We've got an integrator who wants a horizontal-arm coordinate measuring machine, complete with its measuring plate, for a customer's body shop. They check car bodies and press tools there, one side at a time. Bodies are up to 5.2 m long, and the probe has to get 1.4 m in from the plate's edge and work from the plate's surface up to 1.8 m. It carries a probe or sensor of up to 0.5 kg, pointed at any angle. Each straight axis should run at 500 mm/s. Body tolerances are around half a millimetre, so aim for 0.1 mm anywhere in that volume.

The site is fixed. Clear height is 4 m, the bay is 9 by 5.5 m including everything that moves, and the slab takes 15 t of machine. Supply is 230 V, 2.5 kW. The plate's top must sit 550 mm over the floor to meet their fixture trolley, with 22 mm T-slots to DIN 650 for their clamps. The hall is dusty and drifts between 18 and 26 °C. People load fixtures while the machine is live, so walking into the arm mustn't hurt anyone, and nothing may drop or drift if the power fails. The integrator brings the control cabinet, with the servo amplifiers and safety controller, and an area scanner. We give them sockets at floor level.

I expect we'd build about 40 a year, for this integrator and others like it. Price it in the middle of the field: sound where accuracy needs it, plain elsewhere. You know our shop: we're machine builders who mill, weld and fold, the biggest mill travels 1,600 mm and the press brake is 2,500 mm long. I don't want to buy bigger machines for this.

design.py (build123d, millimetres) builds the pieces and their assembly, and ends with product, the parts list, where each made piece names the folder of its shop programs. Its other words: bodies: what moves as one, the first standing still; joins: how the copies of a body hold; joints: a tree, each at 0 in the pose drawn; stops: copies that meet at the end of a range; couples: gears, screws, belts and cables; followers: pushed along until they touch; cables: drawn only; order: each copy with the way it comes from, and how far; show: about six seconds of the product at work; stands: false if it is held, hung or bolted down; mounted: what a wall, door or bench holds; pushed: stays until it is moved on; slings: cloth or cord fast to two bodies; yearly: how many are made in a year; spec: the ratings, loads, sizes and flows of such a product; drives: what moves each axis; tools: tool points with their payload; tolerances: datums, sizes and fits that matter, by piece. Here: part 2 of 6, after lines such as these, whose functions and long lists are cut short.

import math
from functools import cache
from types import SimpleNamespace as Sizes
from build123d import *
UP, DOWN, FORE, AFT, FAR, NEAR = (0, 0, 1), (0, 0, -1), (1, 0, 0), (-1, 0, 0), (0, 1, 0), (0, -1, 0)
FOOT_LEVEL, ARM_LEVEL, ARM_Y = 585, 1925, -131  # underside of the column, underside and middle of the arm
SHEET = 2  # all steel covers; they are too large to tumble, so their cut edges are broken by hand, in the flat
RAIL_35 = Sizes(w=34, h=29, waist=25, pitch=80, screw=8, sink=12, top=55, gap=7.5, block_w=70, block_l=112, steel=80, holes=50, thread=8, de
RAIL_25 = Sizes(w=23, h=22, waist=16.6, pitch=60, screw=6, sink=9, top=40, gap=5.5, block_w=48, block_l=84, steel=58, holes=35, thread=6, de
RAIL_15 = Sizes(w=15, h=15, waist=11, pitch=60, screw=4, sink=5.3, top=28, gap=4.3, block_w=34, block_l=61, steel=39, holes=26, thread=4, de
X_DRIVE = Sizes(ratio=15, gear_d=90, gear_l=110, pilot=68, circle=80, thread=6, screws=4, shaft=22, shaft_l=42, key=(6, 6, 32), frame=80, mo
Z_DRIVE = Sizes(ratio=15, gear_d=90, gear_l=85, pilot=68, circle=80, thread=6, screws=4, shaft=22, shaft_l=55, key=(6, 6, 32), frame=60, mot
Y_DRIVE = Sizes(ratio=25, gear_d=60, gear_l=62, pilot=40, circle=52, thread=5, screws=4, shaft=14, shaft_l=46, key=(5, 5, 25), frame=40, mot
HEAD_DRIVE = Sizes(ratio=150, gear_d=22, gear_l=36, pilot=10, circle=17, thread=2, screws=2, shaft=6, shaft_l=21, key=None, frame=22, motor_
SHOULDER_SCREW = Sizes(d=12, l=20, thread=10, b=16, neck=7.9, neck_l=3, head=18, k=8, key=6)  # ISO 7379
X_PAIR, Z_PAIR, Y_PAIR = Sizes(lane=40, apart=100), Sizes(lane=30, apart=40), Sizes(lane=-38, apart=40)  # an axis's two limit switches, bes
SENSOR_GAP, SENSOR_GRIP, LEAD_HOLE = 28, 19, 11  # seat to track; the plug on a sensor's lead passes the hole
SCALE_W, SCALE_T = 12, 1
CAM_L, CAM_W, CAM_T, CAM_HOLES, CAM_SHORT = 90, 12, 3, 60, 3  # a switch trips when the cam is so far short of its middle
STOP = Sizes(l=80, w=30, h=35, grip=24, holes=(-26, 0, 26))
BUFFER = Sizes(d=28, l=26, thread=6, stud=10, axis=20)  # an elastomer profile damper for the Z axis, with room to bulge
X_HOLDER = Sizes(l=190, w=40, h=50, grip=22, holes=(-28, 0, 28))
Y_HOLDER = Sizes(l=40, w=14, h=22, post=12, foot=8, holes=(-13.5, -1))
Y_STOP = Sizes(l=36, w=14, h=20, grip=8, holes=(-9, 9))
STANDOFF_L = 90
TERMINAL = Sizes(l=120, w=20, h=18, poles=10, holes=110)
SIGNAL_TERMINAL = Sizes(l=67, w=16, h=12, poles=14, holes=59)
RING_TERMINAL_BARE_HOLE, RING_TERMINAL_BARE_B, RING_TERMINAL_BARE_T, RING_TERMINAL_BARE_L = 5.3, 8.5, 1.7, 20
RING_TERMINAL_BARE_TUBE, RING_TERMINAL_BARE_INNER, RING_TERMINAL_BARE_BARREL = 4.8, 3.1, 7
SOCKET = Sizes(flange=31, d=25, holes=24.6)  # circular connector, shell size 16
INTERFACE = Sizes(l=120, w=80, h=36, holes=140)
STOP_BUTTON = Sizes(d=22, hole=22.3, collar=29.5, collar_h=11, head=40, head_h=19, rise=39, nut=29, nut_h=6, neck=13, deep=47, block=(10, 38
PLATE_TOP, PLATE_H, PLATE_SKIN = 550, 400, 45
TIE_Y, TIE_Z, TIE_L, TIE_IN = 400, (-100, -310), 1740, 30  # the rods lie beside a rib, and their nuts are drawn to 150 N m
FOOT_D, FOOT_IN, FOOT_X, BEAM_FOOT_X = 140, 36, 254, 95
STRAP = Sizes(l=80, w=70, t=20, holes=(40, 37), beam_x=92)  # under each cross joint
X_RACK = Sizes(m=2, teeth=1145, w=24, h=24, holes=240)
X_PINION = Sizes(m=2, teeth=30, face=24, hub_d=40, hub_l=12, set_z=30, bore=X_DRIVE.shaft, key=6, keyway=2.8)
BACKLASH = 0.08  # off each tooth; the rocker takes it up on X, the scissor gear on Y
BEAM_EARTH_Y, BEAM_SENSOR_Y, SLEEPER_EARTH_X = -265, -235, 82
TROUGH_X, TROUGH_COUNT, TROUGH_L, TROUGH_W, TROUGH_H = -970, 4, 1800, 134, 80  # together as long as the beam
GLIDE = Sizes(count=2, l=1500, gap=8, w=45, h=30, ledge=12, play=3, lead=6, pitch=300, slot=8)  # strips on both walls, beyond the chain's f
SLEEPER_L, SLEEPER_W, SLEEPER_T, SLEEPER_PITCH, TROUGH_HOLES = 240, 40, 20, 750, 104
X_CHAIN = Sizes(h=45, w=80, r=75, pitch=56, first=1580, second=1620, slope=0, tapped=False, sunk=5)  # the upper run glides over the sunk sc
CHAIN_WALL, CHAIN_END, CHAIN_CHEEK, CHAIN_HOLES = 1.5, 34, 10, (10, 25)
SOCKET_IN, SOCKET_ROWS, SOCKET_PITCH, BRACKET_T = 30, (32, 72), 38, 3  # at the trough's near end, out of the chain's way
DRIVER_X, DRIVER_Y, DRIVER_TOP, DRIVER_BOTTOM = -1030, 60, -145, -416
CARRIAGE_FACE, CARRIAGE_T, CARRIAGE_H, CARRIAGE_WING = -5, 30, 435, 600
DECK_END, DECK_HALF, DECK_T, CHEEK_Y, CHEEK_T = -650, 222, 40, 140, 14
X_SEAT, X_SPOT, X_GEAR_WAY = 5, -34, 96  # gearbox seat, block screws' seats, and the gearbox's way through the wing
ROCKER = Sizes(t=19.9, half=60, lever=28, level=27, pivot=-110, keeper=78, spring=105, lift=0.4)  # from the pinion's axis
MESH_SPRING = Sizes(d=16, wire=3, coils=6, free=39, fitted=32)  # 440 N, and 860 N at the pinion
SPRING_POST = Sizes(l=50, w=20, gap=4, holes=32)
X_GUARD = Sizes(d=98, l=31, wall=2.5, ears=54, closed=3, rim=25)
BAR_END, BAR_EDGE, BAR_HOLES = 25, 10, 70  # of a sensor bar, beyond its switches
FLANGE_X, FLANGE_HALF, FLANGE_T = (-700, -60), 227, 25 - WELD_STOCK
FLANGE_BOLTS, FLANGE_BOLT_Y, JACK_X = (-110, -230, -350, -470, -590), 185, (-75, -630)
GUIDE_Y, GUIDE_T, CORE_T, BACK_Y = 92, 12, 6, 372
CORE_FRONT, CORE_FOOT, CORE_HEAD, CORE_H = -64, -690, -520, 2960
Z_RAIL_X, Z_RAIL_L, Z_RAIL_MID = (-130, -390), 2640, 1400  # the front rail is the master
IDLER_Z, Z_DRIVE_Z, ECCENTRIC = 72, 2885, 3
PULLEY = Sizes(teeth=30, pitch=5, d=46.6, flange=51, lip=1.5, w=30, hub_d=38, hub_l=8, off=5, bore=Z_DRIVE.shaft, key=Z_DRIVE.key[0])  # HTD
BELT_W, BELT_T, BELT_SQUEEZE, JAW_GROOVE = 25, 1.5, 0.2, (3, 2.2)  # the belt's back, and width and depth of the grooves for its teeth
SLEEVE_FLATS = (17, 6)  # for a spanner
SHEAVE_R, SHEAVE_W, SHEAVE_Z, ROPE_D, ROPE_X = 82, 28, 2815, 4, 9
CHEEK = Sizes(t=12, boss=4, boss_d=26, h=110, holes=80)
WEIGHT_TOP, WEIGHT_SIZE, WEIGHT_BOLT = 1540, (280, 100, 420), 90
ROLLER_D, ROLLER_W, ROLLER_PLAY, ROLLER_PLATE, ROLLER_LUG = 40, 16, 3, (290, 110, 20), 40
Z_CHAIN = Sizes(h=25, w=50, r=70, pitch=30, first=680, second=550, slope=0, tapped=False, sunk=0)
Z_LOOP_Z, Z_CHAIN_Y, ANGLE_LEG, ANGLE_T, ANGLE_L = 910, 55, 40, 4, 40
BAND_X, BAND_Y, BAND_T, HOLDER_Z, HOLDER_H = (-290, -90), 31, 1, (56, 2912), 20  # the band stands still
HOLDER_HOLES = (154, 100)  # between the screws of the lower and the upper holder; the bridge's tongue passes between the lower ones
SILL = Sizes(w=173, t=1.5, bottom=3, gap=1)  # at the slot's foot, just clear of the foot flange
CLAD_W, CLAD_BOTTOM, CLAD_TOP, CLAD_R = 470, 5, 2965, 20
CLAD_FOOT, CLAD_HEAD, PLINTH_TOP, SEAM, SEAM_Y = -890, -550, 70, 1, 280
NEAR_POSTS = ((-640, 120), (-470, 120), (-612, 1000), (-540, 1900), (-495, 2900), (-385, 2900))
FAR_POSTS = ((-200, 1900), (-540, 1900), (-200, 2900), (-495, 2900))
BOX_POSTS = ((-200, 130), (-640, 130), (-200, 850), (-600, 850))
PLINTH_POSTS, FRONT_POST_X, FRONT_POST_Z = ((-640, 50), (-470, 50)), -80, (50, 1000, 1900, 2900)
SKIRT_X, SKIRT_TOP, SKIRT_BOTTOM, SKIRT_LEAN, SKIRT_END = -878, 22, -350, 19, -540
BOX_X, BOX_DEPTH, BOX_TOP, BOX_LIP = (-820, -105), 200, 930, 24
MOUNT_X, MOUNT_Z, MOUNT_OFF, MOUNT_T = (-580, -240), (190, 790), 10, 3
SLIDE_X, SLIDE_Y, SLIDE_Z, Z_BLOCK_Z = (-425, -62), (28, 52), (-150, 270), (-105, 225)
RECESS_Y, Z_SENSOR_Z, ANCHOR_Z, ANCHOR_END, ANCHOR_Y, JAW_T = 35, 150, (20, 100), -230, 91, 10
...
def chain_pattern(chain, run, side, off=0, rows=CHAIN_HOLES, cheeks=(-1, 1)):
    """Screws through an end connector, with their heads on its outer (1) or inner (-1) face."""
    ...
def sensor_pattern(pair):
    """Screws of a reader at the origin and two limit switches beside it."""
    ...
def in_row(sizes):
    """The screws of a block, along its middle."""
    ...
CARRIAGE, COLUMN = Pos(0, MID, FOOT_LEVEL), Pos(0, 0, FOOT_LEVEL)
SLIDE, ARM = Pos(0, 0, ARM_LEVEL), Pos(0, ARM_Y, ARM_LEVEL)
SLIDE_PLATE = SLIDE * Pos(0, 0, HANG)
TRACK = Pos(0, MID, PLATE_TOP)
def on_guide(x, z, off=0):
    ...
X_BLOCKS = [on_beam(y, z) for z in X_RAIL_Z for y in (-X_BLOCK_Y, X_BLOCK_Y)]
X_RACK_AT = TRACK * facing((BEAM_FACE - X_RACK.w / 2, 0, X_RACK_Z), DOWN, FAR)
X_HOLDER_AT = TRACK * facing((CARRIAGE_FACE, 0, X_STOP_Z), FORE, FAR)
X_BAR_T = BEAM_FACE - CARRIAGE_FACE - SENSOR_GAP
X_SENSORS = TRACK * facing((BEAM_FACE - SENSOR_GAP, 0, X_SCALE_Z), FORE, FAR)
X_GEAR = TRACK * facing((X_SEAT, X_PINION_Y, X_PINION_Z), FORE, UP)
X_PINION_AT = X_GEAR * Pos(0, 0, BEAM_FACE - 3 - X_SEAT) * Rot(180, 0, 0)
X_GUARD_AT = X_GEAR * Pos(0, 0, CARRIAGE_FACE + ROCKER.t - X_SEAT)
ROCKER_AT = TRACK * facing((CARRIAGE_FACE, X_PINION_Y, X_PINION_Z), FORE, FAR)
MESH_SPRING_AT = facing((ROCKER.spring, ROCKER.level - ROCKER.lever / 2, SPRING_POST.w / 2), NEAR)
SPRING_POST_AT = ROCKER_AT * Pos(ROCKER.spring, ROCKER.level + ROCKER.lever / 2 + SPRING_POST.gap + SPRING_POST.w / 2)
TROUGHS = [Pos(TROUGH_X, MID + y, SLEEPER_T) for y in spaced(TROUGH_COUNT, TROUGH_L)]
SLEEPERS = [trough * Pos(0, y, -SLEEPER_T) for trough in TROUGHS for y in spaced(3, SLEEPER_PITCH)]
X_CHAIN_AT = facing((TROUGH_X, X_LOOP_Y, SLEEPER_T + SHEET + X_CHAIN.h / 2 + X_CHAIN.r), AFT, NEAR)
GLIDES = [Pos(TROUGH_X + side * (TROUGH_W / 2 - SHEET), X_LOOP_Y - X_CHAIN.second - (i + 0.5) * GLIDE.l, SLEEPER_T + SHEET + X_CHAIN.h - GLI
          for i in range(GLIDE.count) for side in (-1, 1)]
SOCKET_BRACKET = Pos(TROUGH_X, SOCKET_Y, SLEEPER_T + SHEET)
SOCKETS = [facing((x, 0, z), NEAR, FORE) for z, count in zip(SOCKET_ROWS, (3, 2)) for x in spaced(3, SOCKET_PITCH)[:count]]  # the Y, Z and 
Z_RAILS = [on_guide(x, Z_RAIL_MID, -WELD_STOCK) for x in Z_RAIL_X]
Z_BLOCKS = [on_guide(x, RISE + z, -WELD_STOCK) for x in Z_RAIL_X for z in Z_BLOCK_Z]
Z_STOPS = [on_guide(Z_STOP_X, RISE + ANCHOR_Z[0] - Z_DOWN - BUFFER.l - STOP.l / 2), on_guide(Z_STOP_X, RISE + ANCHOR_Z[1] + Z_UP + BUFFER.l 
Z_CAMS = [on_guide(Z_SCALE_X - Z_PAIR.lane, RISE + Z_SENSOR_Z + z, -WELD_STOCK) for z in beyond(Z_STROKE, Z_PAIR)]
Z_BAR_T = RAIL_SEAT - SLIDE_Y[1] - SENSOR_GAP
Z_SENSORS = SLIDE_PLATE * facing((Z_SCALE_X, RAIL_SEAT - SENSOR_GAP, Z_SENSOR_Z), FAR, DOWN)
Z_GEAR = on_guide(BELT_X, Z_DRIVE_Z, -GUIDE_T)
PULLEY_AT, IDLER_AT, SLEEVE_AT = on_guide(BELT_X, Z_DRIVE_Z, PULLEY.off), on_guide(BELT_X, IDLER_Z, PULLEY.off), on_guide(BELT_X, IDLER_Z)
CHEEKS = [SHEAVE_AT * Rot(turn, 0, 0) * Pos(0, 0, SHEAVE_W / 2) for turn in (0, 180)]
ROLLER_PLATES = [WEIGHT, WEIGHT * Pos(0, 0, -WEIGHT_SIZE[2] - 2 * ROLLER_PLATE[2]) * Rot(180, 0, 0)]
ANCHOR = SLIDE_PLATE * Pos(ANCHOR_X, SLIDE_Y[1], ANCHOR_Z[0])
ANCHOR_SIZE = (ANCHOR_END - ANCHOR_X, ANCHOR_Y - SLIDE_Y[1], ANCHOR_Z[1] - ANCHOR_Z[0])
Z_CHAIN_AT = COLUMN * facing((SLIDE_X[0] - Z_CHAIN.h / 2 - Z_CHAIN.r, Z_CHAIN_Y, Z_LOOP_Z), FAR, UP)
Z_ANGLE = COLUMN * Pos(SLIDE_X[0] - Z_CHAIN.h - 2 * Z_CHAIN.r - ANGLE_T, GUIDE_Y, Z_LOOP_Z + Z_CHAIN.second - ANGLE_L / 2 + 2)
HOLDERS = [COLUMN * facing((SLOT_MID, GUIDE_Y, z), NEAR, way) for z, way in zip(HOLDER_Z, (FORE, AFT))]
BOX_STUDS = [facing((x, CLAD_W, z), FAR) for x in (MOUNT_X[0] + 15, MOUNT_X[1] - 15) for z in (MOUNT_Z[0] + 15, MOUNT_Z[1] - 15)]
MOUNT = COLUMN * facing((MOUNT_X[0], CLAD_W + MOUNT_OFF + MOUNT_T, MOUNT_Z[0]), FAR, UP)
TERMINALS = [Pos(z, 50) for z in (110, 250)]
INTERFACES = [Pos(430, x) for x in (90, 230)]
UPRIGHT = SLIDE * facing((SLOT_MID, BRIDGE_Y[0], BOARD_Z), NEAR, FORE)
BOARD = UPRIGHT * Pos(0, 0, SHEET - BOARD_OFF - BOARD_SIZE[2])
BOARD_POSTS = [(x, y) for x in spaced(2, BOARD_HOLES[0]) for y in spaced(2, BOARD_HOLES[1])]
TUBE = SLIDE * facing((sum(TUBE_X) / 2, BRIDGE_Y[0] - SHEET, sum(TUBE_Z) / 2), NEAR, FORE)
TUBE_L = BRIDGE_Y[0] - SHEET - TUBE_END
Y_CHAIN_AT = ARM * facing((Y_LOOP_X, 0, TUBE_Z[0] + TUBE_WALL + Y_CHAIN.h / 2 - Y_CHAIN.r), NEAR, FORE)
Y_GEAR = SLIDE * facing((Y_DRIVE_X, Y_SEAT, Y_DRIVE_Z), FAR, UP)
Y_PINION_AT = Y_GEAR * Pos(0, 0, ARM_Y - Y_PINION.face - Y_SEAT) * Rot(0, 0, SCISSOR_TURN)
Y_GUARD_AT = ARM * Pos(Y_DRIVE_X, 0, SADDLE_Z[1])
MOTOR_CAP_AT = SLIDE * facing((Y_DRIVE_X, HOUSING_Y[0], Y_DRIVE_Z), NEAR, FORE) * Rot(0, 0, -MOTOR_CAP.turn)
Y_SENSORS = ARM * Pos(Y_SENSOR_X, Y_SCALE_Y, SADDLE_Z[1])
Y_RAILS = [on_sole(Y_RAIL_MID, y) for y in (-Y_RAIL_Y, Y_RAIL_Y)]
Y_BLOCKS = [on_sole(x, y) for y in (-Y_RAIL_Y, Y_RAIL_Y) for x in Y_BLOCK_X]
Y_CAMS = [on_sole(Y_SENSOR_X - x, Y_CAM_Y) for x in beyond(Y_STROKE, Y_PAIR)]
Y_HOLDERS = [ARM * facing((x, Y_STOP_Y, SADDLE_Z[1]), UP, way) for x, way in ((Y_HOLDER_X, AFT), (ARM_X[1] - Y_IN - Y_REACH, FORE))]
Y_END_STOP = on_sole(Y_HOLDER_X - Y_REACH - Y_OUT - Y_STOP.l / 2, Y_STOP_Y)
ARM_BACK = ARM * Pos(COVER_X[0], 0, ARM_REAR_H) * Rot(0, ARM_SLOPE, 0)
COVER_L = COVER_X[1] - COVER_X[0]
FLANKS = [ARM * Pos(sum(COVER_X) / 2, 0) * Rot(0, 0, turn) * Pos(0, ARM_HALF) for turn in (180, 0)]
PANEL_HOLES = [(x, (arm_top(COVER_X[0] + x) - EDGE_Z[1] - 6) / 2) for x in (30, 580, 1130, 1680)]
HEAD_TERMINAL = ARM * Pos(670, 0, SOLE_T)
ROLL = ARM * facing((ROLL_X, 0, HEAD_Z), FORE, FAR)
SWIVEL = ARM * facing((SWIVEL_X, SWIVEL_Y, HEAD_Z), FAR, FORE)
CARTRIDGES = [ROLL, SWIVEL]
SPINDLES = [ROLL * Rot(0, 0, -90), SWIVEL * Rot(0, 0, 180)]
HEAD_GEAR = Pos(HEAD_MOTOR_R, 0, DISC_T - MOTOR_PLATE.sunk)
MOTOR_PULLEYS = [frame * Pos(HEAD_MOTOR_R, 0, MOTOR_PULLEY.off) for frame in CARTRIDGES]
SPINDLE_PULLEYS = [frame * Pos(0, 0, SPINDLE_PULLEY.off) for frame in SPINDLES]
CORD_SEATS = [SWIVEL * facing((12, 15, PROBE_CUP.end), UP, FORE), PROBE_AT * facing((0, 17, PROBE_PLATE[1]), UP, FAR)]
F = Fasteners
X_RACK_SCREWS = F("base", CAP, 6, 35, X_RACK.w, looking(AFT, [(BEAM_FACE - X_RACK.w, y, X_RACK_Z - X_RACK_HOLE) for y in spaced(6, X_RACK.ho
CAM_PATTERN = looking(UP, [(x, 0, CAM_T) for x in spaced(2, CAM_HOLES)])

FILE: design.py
TROUGH_SCREWS = F("base", BUTTON, 6, 12, SHEET, looking(UP, [(x, y, SHEET) for y in spaced(3, SLEEPER_PITCH) for x in spaced(2, TROUGH_HOLES)]), TROUGHS)
SOCKET_BRACKET_SCREWS = F("base", BUTTON, 4, 8, BRACKET_T, looking(UP, [(x, 24, BRACKET_T) for x in (-40, 0, 40)]), [SOCKET_BRACKET])
SOCKET_SCREWS = F("base", CAP, 3, 8, 3, looking(UP, [(x, y, 3) for x in spaced(2, SOCKET.holes) for y in spaced(2, SOCKET.holes)]), carried(SOCKET_BRACKET, SOCKETS))
X_CHAIN_FIXED = F("base", CAP, 4, 45, X_CHAIN.h - X_CHAIN.sunk, chain_pattern(X_CHAIN, 2, -1, -X_CHAIN.sunk), [X_CHAIN_AT])
GLIDE_SCREWS = F("base", BUTTON, 5, 12, SHEET, looking(NEAR, [(x, -SHEET, GLIDE.h / 2) for x in spaced(GLIDE.l // GLIDE.pitch, GLIDE.pitch)]), GLIDES)

X_BLOCK_SCREWS = F("column", CAP, 8, 40, CARRIAGE_FACE - X_SPOT, block_pattern(RAIL_35, CARRIAGE_FACE - X_SPOT), X_BLOCKS)
X_GEAR_SCREWS = F("column", CAP, 6, 20, CARRIAGE_FACE + ROCKER.t - X_SEAT, drive_pattern(X_DRIVE, CARRIAGE_FACE + ROCKER.t - X_SEAT), [X_GEAR])
SPRING_POST_SCREWS = F("column", CAP, 6, 35, SPRING_POST.w, looking(UP, [(x, 0, SPRING_POST.w) for x in spaced(2, SPRING_POST.holes)]), [SPRING_POST_AT])
SPRING_STACK = MESH_SPRING.fitted + WASHERS[8][2]
MESH_SCREW = F("column", CAP, 8, 80, SPRING_STACK + ROCKER.lever + SPRING_POST.gap, [MESH_SPRING_AT * Pos(0, 0, SPRING_STACK)], [ROCKER_AT])
X_SET_SCREW = F("x pinion", SET, 6, 10, 0, looking(AFT, [(-X_PINION.bore / 2 - 10, 0, X_PINION.set_z)]), [X_PINION_AT])
X_GUARD_SCREWS = F("column", BUTTON, 4, 10, 4, looking(UP, [(0, y, 4) for y in (-X_GUARD.ears, X_GUARD.ears)]), [X_GUARD_AT])
X_HOLDER_SCREWS = F("column", CAP, 12, 40, X_HOLDER.grip, in_row(X_HOLDER), [X_HOLDER_AT])
BAR_PATTERN = looking(UP, [(x, 0, -6) for x in spaced(2, BAR_HOLES)])
X_BAR_SCREWS = F("column", CAP, 5, 30, X_BAR_T - 6, BAR_PATTERN, [X_SENSORS])
X_SENSOR_SCREWS = F("column", CAP, 3, 25, SENSOR_GRIP, sensor_pattern(X_PAIR), [X_SENSORS])
FOOT_DOWELS = F("column", DOWEL, 10, 24, 12, looking(UP, [(-170, -FLANGE_BOLT_Y, 12), (-530, FLANGE_BOLT_Y, 12)]), [CARRIAGE])
FOOT_SCREWS = F("column", CAP, 16, 55, FLANGE_T, looking(UP, [(x, y, FLANGE_T) for x in FLANGE_BOLTS for y in (-FLANGE_BOLT_Y, FLANGE_BOLT_Y)]), [CARRIAGE])
JACK_SCREWS = F("column", SET, 12, 20, 0, looking(UP, [(x, y, 20) for x in JACK_X for y in (-FLANGE_BOLT_Y, FLANGE_BOLT_Y)]), [CARRIAGE])  # they lift the column for shims, when it is squared
# Each master rail is laid against two dowels and trued between them to a straightedge; the other rail is set parallel to it.
Z_RAIL_DOWELS = F("column", DOWEL, 6, 16, 4.5, looking(NEAR, [(Z_RAIL_X[0] + RAIL_25.w / 2 + 3, RAIL_SEAT - 4.5, Z_RAIL_MID + z) for z in spaced(2, Z_RAIL_L - 100)]), [COLUMN])
Z_RAIL_SCREWS = F("column", CAP, 6, 20, RAIL_25.h - RAIL_25.sink, rail_pattern(RAIL_25, Z_RAIL_L), Z_RAILS)
Z_STOP_SCREWS = F("column", CAP, 10, 35, STOP.grip, in_row(STOP), Z_STOPS)
Z_CAM_SCREWS = F("column", SUNK, 3, 8, CAM_T, CAM_PATTERN, Z_CAMS)
Z_GEAR_SCREWS = F("column", CAP, 6, 25, GUIDE_T, drive_pattern(Z_DRIVE, GUIDE_T), [Z_GEAR])
Z_SET_SCREW = F("z pulley", SET, 5, 8, 0, looking(FORE, [(Z_DRIVE.shaft / 2 + 0.4 * Z_DRIVE.key[1] + 8, 0, PULLEY.w + PULLEY.hub_l / 2)]), [PULLEY_AT])
SLEEVE_L = PULLEY.off + PULLEY.w + 4 + SLEEVE_FLATS[1]
SLEEVE_SCREW = F("column", CAP, 8, 55, SLEEVE_L, looking(UP, [(0, ECCENTRIC, SLEEVE_L)]), [SLEEVE_AT])
CHEEK_SCREWS = F("column", CAP, 6, 25, GUIDE_T, looking(AFT, [(GUIDE_Y - SHEAVE_Y, y, CHEEK.boss + CHEEK.t / 2) for y in spaced(3, CHEEK.holes / 2)]), CHEEKS)
WEIGHT_SCREWS = F("counterweight", CAP, 12, 40, ROLLER_PLATE[2], looking(UP, [(x, 0, 0) for x in (-WEIGHT_BOLT, WEIGHT_BOLT)]), ROLLER_PLATES)
Z_ANGLE_SCREWS = F("column", CAP, 5, 12, ANGLE_T, looking(NEAR, [(24, -ANGLE_T, z) for z in (-10, 10)]), [Z_ANGLE])
Z_CHAIN_FIXED = F("column", CAP, 4, 30, Z_CHAIN.h, chain_pattern(Z_CHAIN, 2, -1, cheeks=(-1,)), [Z_CHAIN_AT])
BAND_SCREWS = F("column", CAP, 6, 100, GUIDE_Y - SHEET, looking(UP, [(x, 0, GUIDE_Y - SHEET) for x in spaced(2, HOLDER_HOLES[1])]), HOLDERS[1:])
SILL_GRIP = GUIDE_Y - BAND_Y + SILL.t
SILL_SCREWS = F("column", CAP, 6, 70, SILL_GRIP, looking(UP, [(x, 0, SILL_GRIP) for x in spaced(2, HOLDER_HOLES[0])]), HOLDERS[:1])
SKIRT_SCREWS = F("column", BUTTON, 5, 12, SHEET, [facing((x, side * (FLANGE_HALF + SHEET), 12), (0, side, 0)) for side in (-1, 1) for x in (-680, -570)], [CARRIAGE])
NOSE_SIDE_SCREWS = F("column", BUTTON, 5, 12, SHEET, [facing((x, side * (FLANGE_HALF + SHEET), 15), (0, side, 0)) for side in (-1, 1) for x in (-490, -300)], [CARRIAGE])
NOSE_TOP_SCREWS = F("column", BUTTON, 6, 12, SHEET, looking(UP, [(-22, side * y, SHEET) for side in (-1, 1) for y in (300, 560)]), [CARRIAGE])
SKIRT_BACK = COLUMN * facing((SKIRT_X, 0, SKIRT_TOP), AFT, FAR) * Rot(-SKIRT_LEAN, 0, 0)
DRIVER_SCREWS = F("column", BUTTON, 6, 12, BRACKET_T, looking(UP, [(DRIVER_Y + y, down, BRACKET_T) for y in (30, 85) for down in (205, 355)]), [SKIRT_BACK])
X_CHAIN_MOVING = F("column", CAP, 4, 50, X_CHAIN.h, chain_pattern(X_CHAIN, 1, 1), [X_CHAIN_AT])


def on_cladding(near=(), far=(), extra=0):
    return looking(NEAR, [(x, 0, z) for x, z in near]) + looking(FAR, [(x, CLAD_W + extra, z) for x, z in far])


FRONT_POSTS = [(FRONT_POST_X, z) for z in FRONT_POST_Z]
PLINTH_SCREWS = F("column", BUTTON, 6, 12, SHEET, on_cladding(PLINTH_POSTS, PLINTH_POSTS), [COLUMN])
NEAR_SCREWS = F("column", BUTTON, 6, 12, SHEET, on_cladding(near=NEAR_POSTS), [COLUMN])
FAR_SCREWS = F("column", BUTTON, 6, 12, SHEET, on_cladding(far=FAR_POSTS), [COLUMN])
FRONT_SCREWS = F("column", BUTTON, 6, 12, SHEET, on_cladding(FRONT_POSTS[::3], FRONT_POSTS), [COLUMN])
BOX_SCREWS = F("column", BUTTON, 6, 12, 2 * SHEET, on_cladding(far=BOX_POSTS, extra=SHEET), [COLUMN])
POSTS = [place for f in (PLINTH_SCREWS, NEAR_SCREWS, FAR_SCREWS, FRONT_SCREWS, BOX_SCREWS) for place in f.at(HERE, f.grip + STANDOFF_L)]
LID_SCREWS = F("column", BUTTON, 5, 12, SHEET, looking(UP, [(x, GUIDE_Y + GUIDE_T / 2, CORE_H + SHEET) for x in (-110, -290, -470)]), [COLUMN])
BOX_PLINTH_SCREWS = F("column", BUTTON, 4, 8, SHEET, looking(UP, [(x, CLAD_W + y, PLINTH_TOP + SHEET) for x in (-760, -165) for y in (50, 150)]), [COLUMN])
MOUNT_SCREWS = F("column", BUTTON, 4, 8, MOUNT_T, [stud * Pos(0, 0, MOUNT_OFF + MOUNT_T) for stud in BOX_STUDS], [COLUMN])
TERMINAL_SCREWS = F("column", CAP, 3, 8, 4, looking(UP, [(x, 0, 4) for x in spaced(2, TERMINAL.holes)]), carried(MOUNT, TERMINALS))
INTERFACE_SCREWS = F("column", BUTTON, 3, 6, 3, looking(UP, [(x, 0, 3) for x in spaced(2, INTERFACE.holes)]), carried(MOUNT, INTERFACES))
DOOR_SCREWS = F("column", BUTTON, 4, 8, SHEET, looking(FAR, [(x, CLAD_W + BOX_DEPTH, z) for x in (BOX_X[0] + 16, BOX_X[1] - 16) for z in (120, 500, 880)]), [COLUMN])
THERMOMETERS = [*[COLUMN * facing((-330, BACK_Y + CORE_T, z), FAR, UP) for z in (700, 2300)], on_guide(-625, 600),
                ARM * Pos(*ARM_SENSOR, SOLE_T) * Rot(0, 0, 180), TRACK * facing((STRAP.beam_x, BEAM_SENSOR_Y, -PLATE_H), DOWN, FORE)]
EARTHS = [COLUMN * facing((-600, BACK_Y + CORE_T, 200), FAR, UP), CARRIAGE * facing((DECK_END, 120, -30), AFT, FAR), MOUNT * Pos(TERMINALS[0].position.X - 5, 140) * Rot(0, 0, -90),
          TRACK * facing((STRAP.beam_x, BEAM_EARTH_Y, -PLATE_H), DOWN, AFT), *[SLEEPERS[3 * joint + n] * facing((SLEEPER_EARTH_X, 0, SLEEPER_T), UP, way) for joint in range(TROUGH_COUNT - 1) for n, way in ((2, FAR), (3, NEAR))]]
EARTH_GRIP = RING_TERMINAL_BARE_T + WASHERS[5][2]
EARTH_SCREWS = [F(body, CAP, 5, 8, EARTH_GRIP, looking(UP, [(0, 0, EARTH_GRIP)]), [earth]) for body, earth in zip(3 * ["column"] + len(EARTHS[3:]) * ["base"], EARTHS)]  # on bare metal
THERMOMETER_SCREWS = [F(body, CAP, 4, 12, 8, looking(UP, [(0, 0, 8)]), [sensor]) for body, sensor in zip(3 * ["column"] + ["arm", "base"], THERMOMETERS)]

Z_BLOCK_SCREWS = F("slide", CAP, 6, 16, 9, block_pattern(RAIL_25, 9), Z_BLOCKS)
Z_BLOCK_DOWELS = F("slide", DOWEL, 6, 16, 9, looking(FAR, [(Z_RAIL_X[0] + RAIL_25.block_w / 2 + 3, SLIDE_Y[1] + 9, z) for z in Z_BLOCK_Z]), [SLIDE_PLATE])  # the master blocks lie against these

Z_BAR_SCREWS = F("slide", CAP, 5, 16, Z_BAR_T - 6, BAR_PATTERN, [Z_SENSORS])
Z_SENSOR_SCREWS = F("slide", CAP, 3, 25, SENSOR_GRIP, sensor_pattern(Z_PAIR), [Z_SENSORS])
ANCHOR_SCREWS = F("slide", CAP, 8, 40, 26, looking(FAR, [(23, 26, ANCHOR_SIZE[2] / 2 + z) for z in spaced(2, 30)]), [ANCHOR])
JAW_SCREWS = F("slide", CAP, 4, 20, JAW_T, looking(AFT, [(-JAW_T, BELT_Y - SLIDE_Y[1] + y, z) for y in spaced(2, BELT_W + 6) for z in (22.5, 57.5)]), [ANCHOR])
Z_CHAIN_MOVING = F("slide", CAP, 4, 35, Z_CHAIN.h, chain_pattern(Z_CHAIN, 1, -1, cheeks=(-1,)), [Z_CHAIN_AT])
BRIDGE_DOWELS = F("slide", DOWEL, 10, 24, 12, looking(NEAR, [(x, BRIDGE_Y[1] - 12, -85) for x in (-325, -75)]), [SLIDE_PLATE])
BRIDGE_SCREWS = F("slide", CAP, 8, 30, 11, looking(NEAR, [(x, BRIDGE_Y[1] - 11, z) for x in (-325, -75) for z in (-125, -45, 35)]), [SLIDE_PLATE])
NECK_DOWELS = F("slide", DOWEL, 10, 24, 12, looking(NEAR, [(x, y - 12, -102) for y in (BRIDGE_Y[0], SADDLE_Y[1]) for x in (-224, -132)]), [SLIDE])
NECK_SCREWS = F("slide", CAP, 10, 90, 70, looking(NEAR, [(x, BRIDGE_Y[0] - 70, z) for x, z in NECK_BOLTS]), [SLIDE])
Y_GEAR_SCREWS = F("slide", SUNK, 5, 20, TAB_Y[1] - Y_SEAT, drive_pattern(Y_DRIVE, TAB_Y[1] - Y_SEAT), [Y_GEAR])
Y_SET_SCREW = F("y pinion", SET, 5, 8, 0, looking(AFT, [(-Y_PINION.bore / 2 - 8, 0, Y_PINION.set_z)]), [Y_PINION_AT])
Y_GUARD_SCREWS = F("slide", BUTTON, 3, 8, 3, looking(UP, [(x, Y_GUARD.hole_y, 3) for x in Y_GUARD.holes]), [Y_GUARD_AT])
Y_SENSOR_SCREWS = F("slide", CAP, 3, 25, SENSOR_GRIP, sensor_pattern(Y_PAIR), [Y_SENSORS])
Y_HOLDER_SCREWS = F("slide", SUNK, 5, 20, Y_HOLDER.foot, looking(UP, [(x, 0, Y_HOLDER.foot) for x in Y_HOLDER.holes]), Y_HOLDERS)
Y_BLOCK_SCREWS = F("slide", CAP, 4, 16, 11.5, block_pattern(RAIL_15, 11.5), Y_BLOCKS)
Y_BLOCK_DOWELS = F("slide", DOWEL, 6, 16, 9, looking(UP, [(x, ARM_Y + Y_RAIL_Y + RAIL_15.block_w / 2 + 3, SADDLE_Z[1] + 9) for x in Y_BLOCK_X]), [SLIDE])
WALL_MID, DECK_MID = SADDLE_Y[1] - SADDLE_WALL / 2, SADDLE_Z[1] - SADDLE_DECK / 2
SADDLE_SCREWS = F("slide", SUNK, 5, 16, SADDLE_COVER.t,
                  looking(DOWN, [(x, y, SADDLE_Z[0]) for row, y in ((SADDLE_COVER.holes, WALL_MID), (SADDLE_RIBS, SADDLE_COVER.rib_y)) for x in row])
                  + looking(NEAR, [(x, SADDLE_Y[0] - SADDLE_COVER.t, z) for row, z in ((SADDLE_COVER.holes, DECK_MID), (SADDLE_RIBS, SADDLE_COVER.rib_z)) for x in row]), [SLIDE])
HOUSING_SCREWS = F("slide", BUTTON, 4, 16, SHEET + SADDLE_COVER.t, looking(DOWN, [(x, WALL_MID, HOUSING_Z[0]) for x in (-700, -430, -178)]) + looking(NEAR, [(x, HOUSING_Y[0], DECK_MID) for x in (-660, -130)]), [SLIDE])
MOTOR_CAP_SCREWS = F("slide", BUTTON, 4, 8, 4, looking(UP, [(x, 0, 4) for x in (-MOTOR_CAP.ears, MOTOR_CAP.ears)]), [MOTOR_CAP_AT])
BOARD_SCREWS = F("slide", BUTTON, 3, 6, BOARD_SIZE[2], looking(DOWN, [(x, y, 0) for x, y in BOARD_POSTS]), [BOARD])
LAMP_PLATE_SCREWS = F("slide", BUTTON, 4, 10, SHEET, looking(UP, [(x, y, SHEET) for x in (-62, 62) for y in (-280, -70, 60)] + [(-62, 112, SHEET)]), [UPRIGHT])
TUBE_SCREW = F("slide", CAP, 8, 200, TUBE_L + TUBE_WALL + SHEET, looking(UP, [(0, 0, TUBE_L + TUBE_WALL)]), [TUBE])
Y_CHAIN_FIXED = F("slide", BUTTON, 4, 12, TUBE_WALL, chain_pattern(Y_CHAIN, 1, -1, TUBE_WALL, rows=CHAIN_HOLES[:1]), [Y_CHAIN_AT])

Y_RAIL_DOWELS = F("arm", DOWEL, 4, 12, 2.5, looking(DOWN, [(Y_RAIL_MID + x, Y_RAIL_Y + RAIL_15.w / 2 + 2, -2.5) for x in spaced(2, Y_RAIL_L - 100)]), [ARM])
Y_RAIL_SCREWS = F("arm", CAP, 4, 16, RAIL_15.h - RAIL_15.sink, rail_pattern(RAIL_15, Y_RAIL_L), Y_RAILS)
Y_RACK_SCREWS = F("arm", CAP, 5, 16, SOLE_T, looking(UP, [(Y_RACK_X + x, 0, SOLE_T) for x in spaced(7, Y_RACK.holes)]), [ARM])
Y_CAM_SCREWS = F("arm", SUNK, 3, 8, CAM_T, CAM_PATTERN, Y_CAMS)
Y_STOP_SCREWS = F("arm", CAP, 5, 16, Y_STOP.grip, in_row(Y_STOP), [Y_END_STOP])
HEAD_TERMINAL_SCREWS = F("arm", CAP, 3, 8, 4, looking(UP, [(x, 0, 4) for x in spaced(2, SIGNAL_TERMINAL.holes)]), [HEAD_TERMINAL])
ARM_TROUGH_SCREWS = F("arm", BUTTON, 3, 6, ARM_TROUGH_T, looking(UP, [(COVER_L / 2 + x, y, ARM_TROUGH_T) for x in spaced(4, 680) for y in (-40, 40)]), [ARM_BACK])
CARRIER_SCREWS = F("arm", SUNK, 3, 6, PANEL_T, looking(FAR, [(x, PANEL_T, sum(EDGE_Z) / 2) for x in spaced(6, 400)]), FLANKS)  # the carrier is the jig for their holes in the welded arm
PANEL_SCREWS = F("arm", BUTTON, 3, 6, PANEL_T, [facing((COVER_X[0] + x, side * (ARM_HALF + PANEL_T), EDGE_Z[1] + z), (0, side, 0)) for side in (-1, 1) for x, z in PANEL_HOLES], [ARM])
REAR_CAP_SCREWS = F("arm", BUTTON, 4, 25, -CAP_BOTTOM, looking(DOWN, [(x, 0, CAP_BOTTOM) for x in (-1628, -1598)]), [ARM])
FRONT_CAP_SCREWS = F("arm", SUNK, 4, 12, FRONT_CAP.top - FRONT_PLATE.top, looking(UP, [(ARM_X[1] + FRONT_PLATE.t / 2, y, FRONT_CAP.top) for y in (-40, 40)]), [ARM])
Y_CHAIN_MOVING = F("arm", CAP, 4, 45, Y_CHAIN.h + ARM_TROUGH_T, chain_pattern(Y_CHAIN, 2, -1), [Y_CHAIN_AT])

CARRIER_PATTERN = looking(UP, [(x, y, 1.8) for x, y in ring(HEAD_BOLT_R, 4, 45)])
HEAD_READER_PATTERN = looking(UP, [(-30, y, 2.8) for y in (-6, 6)])
MOTOR_PLATE_PATTERN = looking(UP, [(0, y, MOTOR_PLATE.t) for y in spaced(2, MOTOR_PLATE.holes)])
ROLL_SCREWS = F("arm", CAP, 4, 75, ROLL_L + 1.8, CARRIER_PATTERN, [ROLL])
SWIVEL_SCREWS = F("roll", CAP, 4, 12, 1.8, CARRIER_PATTERN, [SWIVEL])
HEAD_MOTOR_SCREWS = [F(body, CAP, 2, 5, MOTOR_PLATE.t, drive_pattern(HEAD_DRIVE, MOTOR_PLATE.t), [frame * HEAD_GEAR]) for body, frame in zip(("arm", "roll"), CARTRIDGES)]
MOTOR_PLATE_SCREWS = [F(body, CAP, 3, 6, MOTOR_PLATE.t, MOTOR_PLATE_PATTERN, [frame * HEAD_GEAR]) for body, frame in zip(("arm", "roll"), CARTRIDGES)]
HEAD_READER_SCREWS = [F(body, CAP, 3, 10, 2.8 + SPIGOT, HEAD_READER_PATTERN, [frame]) for body, frame in zip(("arm", "roll"), CARTRIDGES)]
MOTOR_PULLEY_SCREWS = [F(body, SET, 3, 4, 0, looking(FORE, [(HEAD_DRIVE.shaft / 2 - 0.5 + 4, 0, MOTOR_PULLEY.w + MOTOR_PULLEY.hub_l / 2)]), [frame]) for body, frame in zip(("roll pulley", "swivel pulley"), MOTOR_PULLEYS)]
SPINDLE_PULLEY_SCREWS = [F(body, SET, 4, 6, 0, looking(FORE, [(NOSE_FLAT + 6, 0, SPINDLE_PULLEY.w + SPINDLE_PULLEY.hub_l / 2)]), [frame]) for body, frame in zip(("roll", "swivel"), SPINDLE_PULLEYS)]
CUP_SCREWS = [F(body, SET, 6, 10, 0, [Rot(0, 0, turn) * facing((NOSE_FLAT + 10, 0, SET_Z), FORE) for turn in FLAT_TURNS], [frame]) for body, frame in zip(("roll", "swivel"), SPINDLES)]
NECK_CUP_SCREWS = F("roll", CAP, 4, 20, 12, looking(DOWN, [(x, y, NECK_END - 12) for x, y in ring(NECK_BOLT_R, 4, 45)]), [ROLL])
HEAD_COVER_SCREWS = F("roll", CAP, 3, 12, 6, looking(DOWN, [(-38, y, -SWIVEL_L - 6) for y in (-38, 38)]), [SWIVEL])
CORD_SCREWS = F("swivel", CAP, 3, 10, CORD_EYE.t, looking(UP, [(0, 0, CORD_EYE.t)]), CORD_SEATS)

TROUGH_NUTS = [ClinchNuts(screws, SHEET) for screws in (X_CHAIN_FIXED, SOCKET_BRACKET_SCREWS)]
SKIRT_NUTS, BOX_PLINTH_NUTS, DOOR_NUTS, HOUSING_NUTS = (ClinchNuts(screws, SHEET) for screws in (DRIVER_SCREWS, BOX_PLINTH_SCREWS, DOOR_SCREWS, MOTOR_CAP_SCREWS))
DRIVER_NUTS, MOUNT_NUT, ARM_NUTS = ClinchNuts(X_CHAIN_MOVING, BRACKET_T), ClinchNuts(EARTH_SCREWS[2], MOUNT_T), ClinchNuts(Y_CHAIN_MOVING, ARM_T)


def within(frame, fasteners):
    """The frames of a pattern, as seen from a piece that stands at frame."""
    return inside(frame, fasteners.frames)


# ======================================================================== Bought units
def rail_section(rail, play):
    w, waist, h = rail.w / 2 + play, rail.waist / 2 + play, rail.h
    half = [(w, -play), (w, 0.45 * h), (waist, 0.58 * h), (waist, 0.68 * h), (w, 0.8 * h), (w, 0.95 * h + play), (w - 0.05 * h, h + play)]
    return half + [(-y, z) for y, z in reversed(half)]


def make_rail(rail, length):
    with BuildPart() as bar:
        wall(Plane.YZ.offset(-length / 2), length, *rail_section(rail, 0))
        holes = looking(UP, [(x, 0, rail.h) for x in rail_holes(rail, length)])
        drill(holes, rail.screw * 1.125, rail.h)
        drill(holes, CAP_HEAD[rail.screw] + 1, rail.sink)
    return bar.part


def make_runner_block(rail):
    with BuildPart() as block:
        slab(spaced(2, rail.steel), spaced(2, rail.block_w), (rail.gap, rail.top))
        chamfer(block.edges().filter_by(Axis.X).group_by(Axis.Z)[-1], rail.top / 50)
        slab(spaced(2, rail.block_l), spaced(2, rail.block_w - 1.5), (rail.gap, rail.top - 1.5))  # end caps with wipers
        wall(Plane.YZ.offset(-rail.block_l), 2 * rail.block_l, *rail_section(rail, 0.1), mode=Mode.SUBTRACT)
        drill(block_pattern(rail, 0), rail.thread, rail.deep)
    return block.part


def rack_teeth(rack):
    """A rack along x with its back on z = 0; both ends lie in the middle of a gap."""
    pitch, slope = math.pi * rack.m, math.tan(math.radians(20))
    tip, root = pitch / 4 - BACKLASH / 2 - rack.m * slope, pitch / 4 - BACKLASH / 2 + 1.25 * rack.m * slope
    floor, end = rack.h - 2.25 * rack.m, rack.teeth * pitch / 2
    teeth = [(x + dx, z) for x in spaced(rack.teeth, pitch) for dx, z in ((-root, floor), (-tip, rack.h), (tip, rack.h), (root, floor))]
    wall(Plane.XZ.offset(-rack.w / 2), rack.w, (end, floor), *reversed(teeth), (-end, floor), (-end, 0), (end, 0))


def make_x_rack():
    with BuildPart() as rack:
        rack_teeth(X_RACK)
        X_RACK_SCREWS.clear(within(X_RACK_AT, X_RACK_SCREWS))
    return rack.part


Y_RACK_THREADS = looking(DOWN, [(x, 0, 0) for x in spaced(7, Y_RACK.holes)])


def make_y_rack():
    with BuildPart() as rack:
        rack_teeth(Y_RACK)
        drill(Y_RACK_THREADS, 5, 9)
    return rack.part


def make_gearbox(drive):
    """Planetary gearbox: its flange is z = 0 and its shaft points along z."""
    d, back = drive.gear_d, -drive.gear_l
    with BuildPart() as case:
        turned((drive.shaft + 0.1, d / 20), (drive.pilot - d / 50, d / 20), (drive.pilot - 0.04, d / 25), (drive.pilot - 0.04, 0), (d, 0), (d, back), (0.6 * d, back), (0.6 * d, 0.35 * back), (drive.shaft + 0.1, 0.35 * back))
        drill(drive_pattern(drive, 0), drive.thread, 2.5 * drive.thread)
    return case.part


def make_gearbox_shaft(drive):
    with BuildPart() as shaft:
        disc(drive.shaft, (-0.4 * drive.gear_l, drive.shaft_l))
        chamfer(shaft.edges().sort_by(Axis.Z)[-1], drive.shaft / 20)
        disc(0.6 * drive.gear_d - 0.4, (-0.7 * drive.gear_l, -0.35 * drive.gear_l - 0.05))  # planet carrier
        if drive.key:  # parallel key DIN 6885
            w, h, length = drive.key
            with BuildSketch(Plane.YZ.offset(drive.shaft / 2 - 0.6 * h)):
                with Locations((0, drive.shaft_l - 1 - length / 2)):
                    SlotOverall(length, w, rotation=90)
            extrude(amount=h)
        else:
            slab((drive.shaft / 2 - 0.5, drive.shaft), spaced(2, drive.shaft), (drive.shaft_l / 3, drive.shaft_l), Mode.SUBTRACT)
    return shaft.part


def motor_outlet(drive):
    """Where the leads leave a motor: out from its axis, along it, and the length of the socket block."""
    return 0.58 * drive.frame, -drive.gear_l - 0.6 * drive.motor_l, 0.2 * drive.motor_l


def make_motor(drive):
    front, back, frame = -drive.gear_l, -drive.gear_l - drive.motor_l, drive.frame
    with BuildPart() as motor:
        with BuildSketch(Plane.XY.offset(front)):
            Circle(0.6 * frame if drive.key else frame / 2)
            if drive.key:
                Rectangle(frame, frame, mode=Mode.INTERSECT)
        extrude(amount=-0.8 * drive.motor_l)
        disc(0.85 * frame, (back, front - 0.8 * drive.motor_l))  # encoder cap
        if drive.key:
            out, along, length = motor_outlet(drive)
            slab((-out - 0.08 * frame, -frame / 2), spaced(2, frame / 2), (along - length / 2, along + length / 2))  # keyed sockets
        disc(0.5 * frame + 0.1, (front - 0.7 * drive.motor_l - 0.05, front - 0.1 * drive.motor_l + 0.05), mode=Mode.SUBTRACT)
        disc(0.2 * frame + 0.1, (front - 0.9 * drive.motor_l - 1, front), mode=Mode.SUBTRACT)
    return motor.part


def make_rotor(drive):
    front = -drive.gear_l
    with BuildPart() as rotor:
        disc(0.2 * drive.frame, (front - 0.9 * drive.motor_l, 0.7 * front - 0.5))
        disc(0.5 * drive.frame, (front - 0.7 * drive.motor_l, front - 0.1 * drive.motor_l))
    return rotor.part


def make_inner_ring(bearing):
    with BuildPart() as race:
        turned((bearing.bore + 0.6, 0), (bearing.ring, 0), (bearing.ring, bearing.w), (bearing.bore + 0.6, bearing.w), (bearing.bore, bearing.w - 0.3), (bearing.bore, 0.3))
    return race.part


def make_outer_ring(bearing):
    bore, lip, w = bearing.ring + 0.1, bearing.d - 3, bearing.w
    with BuildPart() as race:
        turned((bore, 0.3), (lip, 0.3), (lip, 0), (bearing.d - 0.6, 0), (bearing.d, 0.3), (bearing.d, w - 0.3), (bearing.d - 0.6, w), (lip, w), (lip, w - 0.3), (bore, w - 0.3))
    return race.part


def make_circlip(size):
    inner, eye = size.groove / 2, 0.95 * size.lug
    with BuildPart() as clip:
        with BuildSketch():
            with Locations((0, 0.5)):
                Circle(inner + size.back - 0.5)
            with Locations((-eye, -0.6 * inner), (eye, -0.6 * inner)):
                Rectangle(size.lug, inner + size.lug, align=(Align.CENTER, Align.MAX))
            Circle(inner + size.lug, mode=Mode.INTERSECT)
            Circle(inner, mode=Mode.SUBTRACT)
            Rectangle(2 * eye - size.lug, 2 * inner, align=(Align.CENTER, Align.MAX), mode=Mode.SUBTRACT)
            with Locations(*[(x, -math.sqrt((inner + size.lug / 2) ** 2 - x**2)) for x in (-eye, eye)]):
                Circle(size.lug / 4, mode=Mode.SUBTRACT)
        extrude(amount=size.t)
    return clip.part


def hexagon(across, z):
    with BuildSketch(Plane.XY.offset(z[0])) as outline:
        RegularPolygon(across / 2, 6, major_radius=False)
    extrude(outline.sketch, amount=z[1] - z[0])


def make_nut(d):
    across, height = NUTS[d]
    with BuildPart() as nut:
        hexagon(across, (0, height))
        Hole(d / 2)
    return nut.part


def make_washer(d):
    bore, outside, t = WASHERS[d]
    with BuildPart() as washer:
        disc(outside, (0, t))
        Hole(bore / 2)
    return washer.part


def make_shoulder_screw():
    s = SHOULDER_SCREW
    with BuildPart() as screw:
        turned((0, -s.b), (s.thread, -s.b), (s.thread, -s.neck_l), (s.neck, -s.neck_l), (s.neck, 0), (s.d, 0), (s.d, s.l), (s.head, s.l), (s.head, s.l + s.k), (0, s.l + s.k))
        with BuildSketch(Plane.XY.offset(s.l + s.k)):
            RegularPolygon(s.key / 2, 6, major_radius=False)
        extrude(amount=-0.6 * s.k, mode=Mode.SUBTRACT)
    return screw.part


def make_tie_rod():
    with BuildPart() as rod:
        disc(20, (-TIE_L, 0))
    return rod.part


def make_levelling_foot():
    floor = PLATE_H - PLATE_TOP
    with BuildPart() as foot:
        turned((0, floor), (FOOT_D, floor), (FOOT_D, floor + 14), (56, floor + 36), (24, floor + 36), (24, FOOT_IN), (0, FOOT_IN))
        hexagon(36, (floor + 36, floor + 56))
        drill(looking(UP, [(0, y, floor + 36) for y in spaced(2, FOOT_D - 28)]), CLEARANCE[12], 36)  # for floor anchors
    return foot.part


def make_standoff():
    with BuildPart() as post:
        hexagon(10, (0, STANDOFF_L))
        disc(6, (-8, 0))
        drill([Pos(0, 0, STANDOFF_L)], 6, 14)
    return post.part


def make_clinch_standoff(d, body, length):
    with BuildPart() as post:
        disc(body, (0, length))
        Hole(d / 2)
    return post.part


def make_clinch_nut(d):
    shank, body, height = CLINCH[d]
    with BuildPart() as nut:
        turned((d, -0.9), (shank, -0.9), (shank, 0), (body, 0), (body, height), (d, height))
    return nut.part


def make_buffer():
    with BuildPart() as buffer:
        disc(BUFFER.d, (0, BUFFER.l))
        fillet(buffer.edges().sort_by(Axis.Z)[-1], BUFFER.d / 10)
        disc(BUFFER.thread, (-BUFFER.stud, 0))
    return buffer.part


def make_absorber(b):
    with BuildPart() as absorber:
        turned((0, -b.tail), (b.d, -b.tail), (b.d, b.body), (b.rod, b.body), (b.rod, b.body + b.stroke), (b.button, b.body + b.stroke), (b.button, b.reach), (0, b.reach))
        hexagon(b.nut[0], (0, b.nut[1]))
    return absorber.part


def make_sensor(sensor):
    """A scale reader or limit switch; the sleeve of its moulded-on lead stands in its seat."""
    with BuildPart() as case:
        slab(spaced(2, sensor.l), spaced(2, sensor.w), (0, sensor.h))
        fillet(case.edges().filter_by(Axis.Z), 2)
        holes = looking(UP, [(x, 0, sensor.h) for x in spaced(2, sensor.holes)])
        drill(holes, CLEARANCE[3], sensor.h)
        drill(holes, 6, sensor.h - SENSOR_GRIP)
        drill([Pos(0, 0, sensor.h)], sensor.w - 4, 0.3)  # window
        disc(6, (-5, 0))
    return case.part


def make_scale(length):
    with BuildPart() as tape:
        slab(spaced(2, length), spaced(2, SCALE_W), (0, SCALE_T))
    return tape.part


def make_thermometer():
    with BuildPart() as sensor:
        slab((-22, 8), (-6, 6), (0, 8))
        Hole(CLEARANCE[4] / 2)
    return sensor.part


def make_terminal(strip):
    pitch = (strip.holes - 10) / strip.poles
    with BuildPart() as terminal:
        slab(spaced(2, strip.l), spaced(2, strip.w / 2), (0, 4))
        slab(spaced(2, strip.holes - 8), spaced(2, strip.w), (0, strip.h))
        drill(looking(UP, [(x, 0, 4) for x in spaced(2, strip.holes)]), CLEARANCE[3], 4)
        drill(looking(UP, [(x, y, strip.h) for x in spaced(strip.poles, pitch) for y in spaced(2, strip.w / 2)]), 0.6 * pitch, 3)  # clamp screws
        drill([facing((x, side * strip.w / 2, strip.h / 2), (0, side, 0)) for x in spaced(strip.poles, pitch) for side in (-1, 1)], 0.6 * pitch, 3)  # wire entries
    return terminal.part


def make_ring_terminal_bare_lug():
    end = RING_TERMINAL_BARE_L - RING_TERMINAL_BARE_B / 2
    with BuildPart() as lug:
        with BuildSketch():
            Circle(RING_TERMINAL_BARE_B / 2)
            with Locations((RING_TERMINAL_BARE_B / 4, 0)):
                Rectangle(RING_TERMINAL_BARE_B / 2 + 0.2, RING_TERMINAL_BARE_B)
            Circle(RING_TERMINAL_BARE_HOLE / 2, mode=Mode.SUBTRACT)
        extrude(amount=RING_TERMINAL_BARE_T)
        with BuildSketch(Plane.YZ.offset(RING_TERMINAL_BARE_B / 2)):  # the flat palm opens into the tube
            with Locations((0, RING_TERMINAL_BARE_T / 2)):
                RectangleRounded(RING_TERMINAL_BARE_B, RING_TERMINAL_BARE_T, 0.2 * RING_TERMINAL_BARE_T)
        with BuildSketch(Plane.YZ.offset(end - RING_TERMINAL_BARE_BARREL)):
            with Locations((0, RING_TERMINAL_BARE_TUBE / 2)):
                RectangleRounded(RING_TERMINAL_BARE_TUBE, RING_TERMINAL_BARE_TUBE, RING_TERMINAL_BARE_TUBE / 2 - 0.02)  # as good as round
        loft()
        with BuildSketch(Plane.YZ.offset(end - RING_TERMINAL_BARE_BARREL)):
            with Locations((0, RING_TERMINAL_BARE_TUBE / 2)):
                Circle(RING_TERMINAL_BARE_TUBE / 2)
        extrude(amount=RING_TERMINAL_BARE_BARREL)
        with BuildSketch(Plane.YZ.offset(end)):
            with Locations((0, RING_TERMINAL_BARE_TUBE / 2)):
                Circle(RING_TERMINAL_BARE_INNER / 2)
        extrude(amount=-RING_TERMINAL_BARE_BARREL, mode=Mode.SUBTRACT)
        with Locations((end - RING_TERMINAL_BARE_BARREL + 1.3, 0, RING_TERMINAL_BARE_TUBE)):
            Cylinder(0.8, RING_TERMINAL_BARE_TUBE, mode=Mode.SUBTRACT)  # to see that the wire is home
    return lug.part


def make_interface():
    with BuildPart() as module:
        slab(spaced(2, INTERFACE.l), spaced(2, INTERFACE.w), (0, INTERFACE.h))
        fillet(module.edges().filter_by(Axis.Z), 4)
        slab(spaced(2, INTERFACE.holes + 14), (-12, 12), (0, 3))
        for x in spaced(4, 26):
            for side in (-1, 1):
                slab((x - 10, x + 10), (side * INTERFACE.w / 2, side * (INTERFACE.w / 2 + 6)), (14, 24))  # keyed sockets
        INTERFACE_SCREWS.clear()
    return module.part


def make_socket():
    with BuildPart() as socket:
        with BuildSketch():
            RectangleRounded(SOCKET.flange, SOCKET.flange, 3)
        extrude(amount=3)
        disc(SOCKET.d, (-14, 22))
        drill([Pos(0, 0, 22)], SOCKET.d - 4, 14)
        slab((9, 11), (-1, 1), (8, 22))  # key
        SOCKET_SCREWS.clear()
    return socket.part


def make_stop_button_body():
    b = STOP_BUTTON
    with BuildPart() as body:
        disc(b.collar, (0, b.collar_h))
        fillet(body.edges().sort_by(Axis.Z)[-1], 1.2)
        disc(b.d, (-b.neck, 0))
        drill([Pos(0, 0, b.collar_h)], 0.82 * b.d + 0.3, 6)  # the head's stem slides here
    return body.part


def make_stop_button_head():
    b = STOP_BUTTON
    with BuildPart() as head:
        disc(b.head, (b.rise - b.head_h, b.rise))
        fillet(head.edges().sort_by(Axis.Z)[-1], b.head_h / 2)
        disc(0.82 * b.d, (b.collar_h - 0.8, b.rise - b.head_h))
    return head.part


def make_stop_button_nut():
    b = STOP_BUTTON
    with BuildPart() as nut:
        disc(b.nut, (-SHEET - b.nut_h, -SHEET))
        with PolarLocations(b.nut / 2, 12):
            Hole(b.nut / 20)
        Hole(b.d / 2)
    return nut.part


def make_stop_button_contacts():
    b, (w, length) = STOP_BUTTON, STOP_BUTTON.block
    with BuildPart() as contacts:
        slab(spaced(2, b.collar), spaced(2, b.collar), (-b.neck - 6, -b.neck))
        fillet(contacts.edges().filter_by(Axis.Z), 2)
        slab((-w, w), spaced(2, length), (-b.deep, -b.neck - 6))
        drill([facing((x, side * length / 2, 8 - b.deep), (0, side, 0)) for x in spaced(2, w) for side in (-1, 1)], 4.5, 6)  # wire entries
    return contacts.part


def chain_outline(chain, half, short=0):
    """The chain's side, so far to each side of its middle line."""
    low = lambda x, r: tuple(Vector(x, -r).rotate(Axis.Z, -chain.slope))[:2]
    with BuildSketch() as side:
        with BuildLine():
            outer, inner = chain.r + half, chain.r - half
            Polyline((0, outer), (chain.first - short, outer), (chain.first - short, inner), (0, inner))
            ThreePointArc((0, inner), (-inner, 0), low(0, inner))
            Polyline(low(0, inner), low(chain.second - short, inner), low(chain.second - short, outer), low(0, outer))
            ThreePointArc(low(0, outer), (-outer, 0), (0, outer))
        make_face()
    return side.sketch

def chain_links(chain):
    """A place at each joint between links: y points away from the loop."""
    steps = round(math.pi * chain.r / chain.pitch)
    first = [Pos(x, chain.r) for x in range(chain.pitch, int(chain.first - CHAIN_END - chain.pitch / 2), chain.pitch)]
    loop = [Rot(0, 0, (180 - chain.slope) * i / steps) * Pos(0, chain.r) for i in range(steps + 1)]
    second = [Rot(0, 0, 180 - chain.slope) * Pos(-x, chain.r) for x in range(chain.pitch, int(chain.second - CHAIN_END - chain.pitch / 2), chain.pitch)]
    return first + loop + second


def make_chain(chain):
    """An energy chain bent about z: its first run lies at +y, and both run toward +x."""
    with BuildPart() as links:
        extrude(chain_outline(chain, chain.h / 2), amount=chain.w / 2, both=True)
        extrude(chain_outline(chain, chain.h / 2 - CHAIN_WALL, -1), amount=chain.w / 2 - CHAIN_CHEEK, both=True, mode=Mode.SUBTRACT)
        extrude(chain_outline(chain, chain.h / 2 - CHAIN_WALL, CHAIN_END), amount=chain.w / 2 - CHAIN_WALL, both=True, mode=Mode.SUBTRACT)
        with Locations(*[link * Pos(0, -chain.h / 4 - 1) for link in chain_links(chain)]):
            Box(chain.pitch / 12, chain.h / 2 + 2, chain.w + 2, mode=Mode.SUBTRACT)  # the gap that lets two links fold
        drill(chain_pattern(chain, 1, 1), 4 if chain.tapped else CLEARANCE[4], chain.h)
        drill(chain_pattern(chain, 2, 1), CLEARANCE[4], chain.h)
        if chain.sunk:
            drill(chain_pattern(chain, 2, -1), COUNTERBORE[4], chain.sunk)
    return links.part


def hub_thread(p):
    return looking(FORE, [(p.hub_d / 2, 0, p.w + p.hub_l / 2)])


def make_pulley(p, set_screw):
    with BuildPart() as pulley:
        with BuildSketch(Plane.XY.offset(p.lip)):
            Circle(p.d / 2)
            with PolarLocations(p.d / 2 - 0.12 * p.pitch, p.teeth):
                Circle(0.31 * p.pitch, mode=Mode.SUBTRACT)
        extrude(amount=p.w - 2 * p.lip)
        if p.flange:
            disc(p.flange, (0, p.lip))
            disc(p.flange, (p.w - p.lip, p.w))
        disc(p.hub_d, (p.w, p.w + p.hub_l))
        Hole(p.bore / 2 + 0.01)
        if p.key:
            slab((0, p.bore / 2 + 2.8), spaced(2, p.key + 0.02), (0, p.w + p.hub_l), Mode.SUBTRACT)
        drill(hub_thread(p), set_screw.d, p.hub_d / 2)
    return pulley.part


def make_z_belt():
    with BuildPart() as belt:
        with BuildSketch():
            SlotCenterToCenter(Z_DRIVE_Z - IDLER_Z, PULLEY.d + 2 * BELT_T)
            SlotCenterToCenter(Z_DRIVE_Z - IDLER_Z, PULLEY.d, mode=Mode.SUBTRACT)
        extrude(amount=BELT_W / 2, both=True)
    return belt.part


def belt_loop(grow):
    """The outline round the two pulleys of a head axis."""
    big, small = SPINDLE_PULLEY.d / 2 + grow, MOTOR_PULLEY.d / 2 + grow
    cos = (big - small) / HEAD_MOTOR_R
    sin = math.sqrt(1 - cos**2)
    with BuildSketch() as loop:
        with BuildLine():
            wrap = ThreePointArc((big * cos, big * sin), (-big, 0), (big * cos, -big * sin))
            turn = ThreePointArc((HEAD_MOTOR_R + small * cos, -small * sin), (HEAD_MOTOR_R + small, 0), (HEAD_MOTOR_R + small * cos, small * sin))
            Line(wrap @ 1, turn @ 0)
            Line(turn @ 1, wrap @ 0)
        make_face()
    return loop.sketch


def make_head_belt():
    with BuildPart() as belt:
        extrude(belt_loop(HEAD_BELT_T), amount=HEAD_BELT_W)
        extrude(belt_loop(0), amount=HEAD_BELT_W, mode=Mode.SUBTRACT)
    return belt.part


def make_rope_end(stud):
    with BuildPart() as end:
        turned((0, -stud), (6, -stud), (6, 0), (7.5, 0), (7.5, 40), (ROPE_D, 40), (ROPE_D, 12), (0, 12))
        hexagon(9, (0, 8))
    return end.part


def make_roller():
    with BuildPart() as roller:
        disc(ROLLER_D, (1.5, 1.5 + ROLLER_W))
        fillet(roller.edges().filter_by(GeomType.CIRCLE), 2)
        disc(14, (0, 1.5))
        disc(8, (-12, 0))
        with BuildSketch(Plane.XY.offset(1.5 + ROLLER_W)):
            RegularPolygon(2, 6, major_radius=False)
        extrude(amount=-4, mode=Mode.SUBTRACT)
    return roller.part
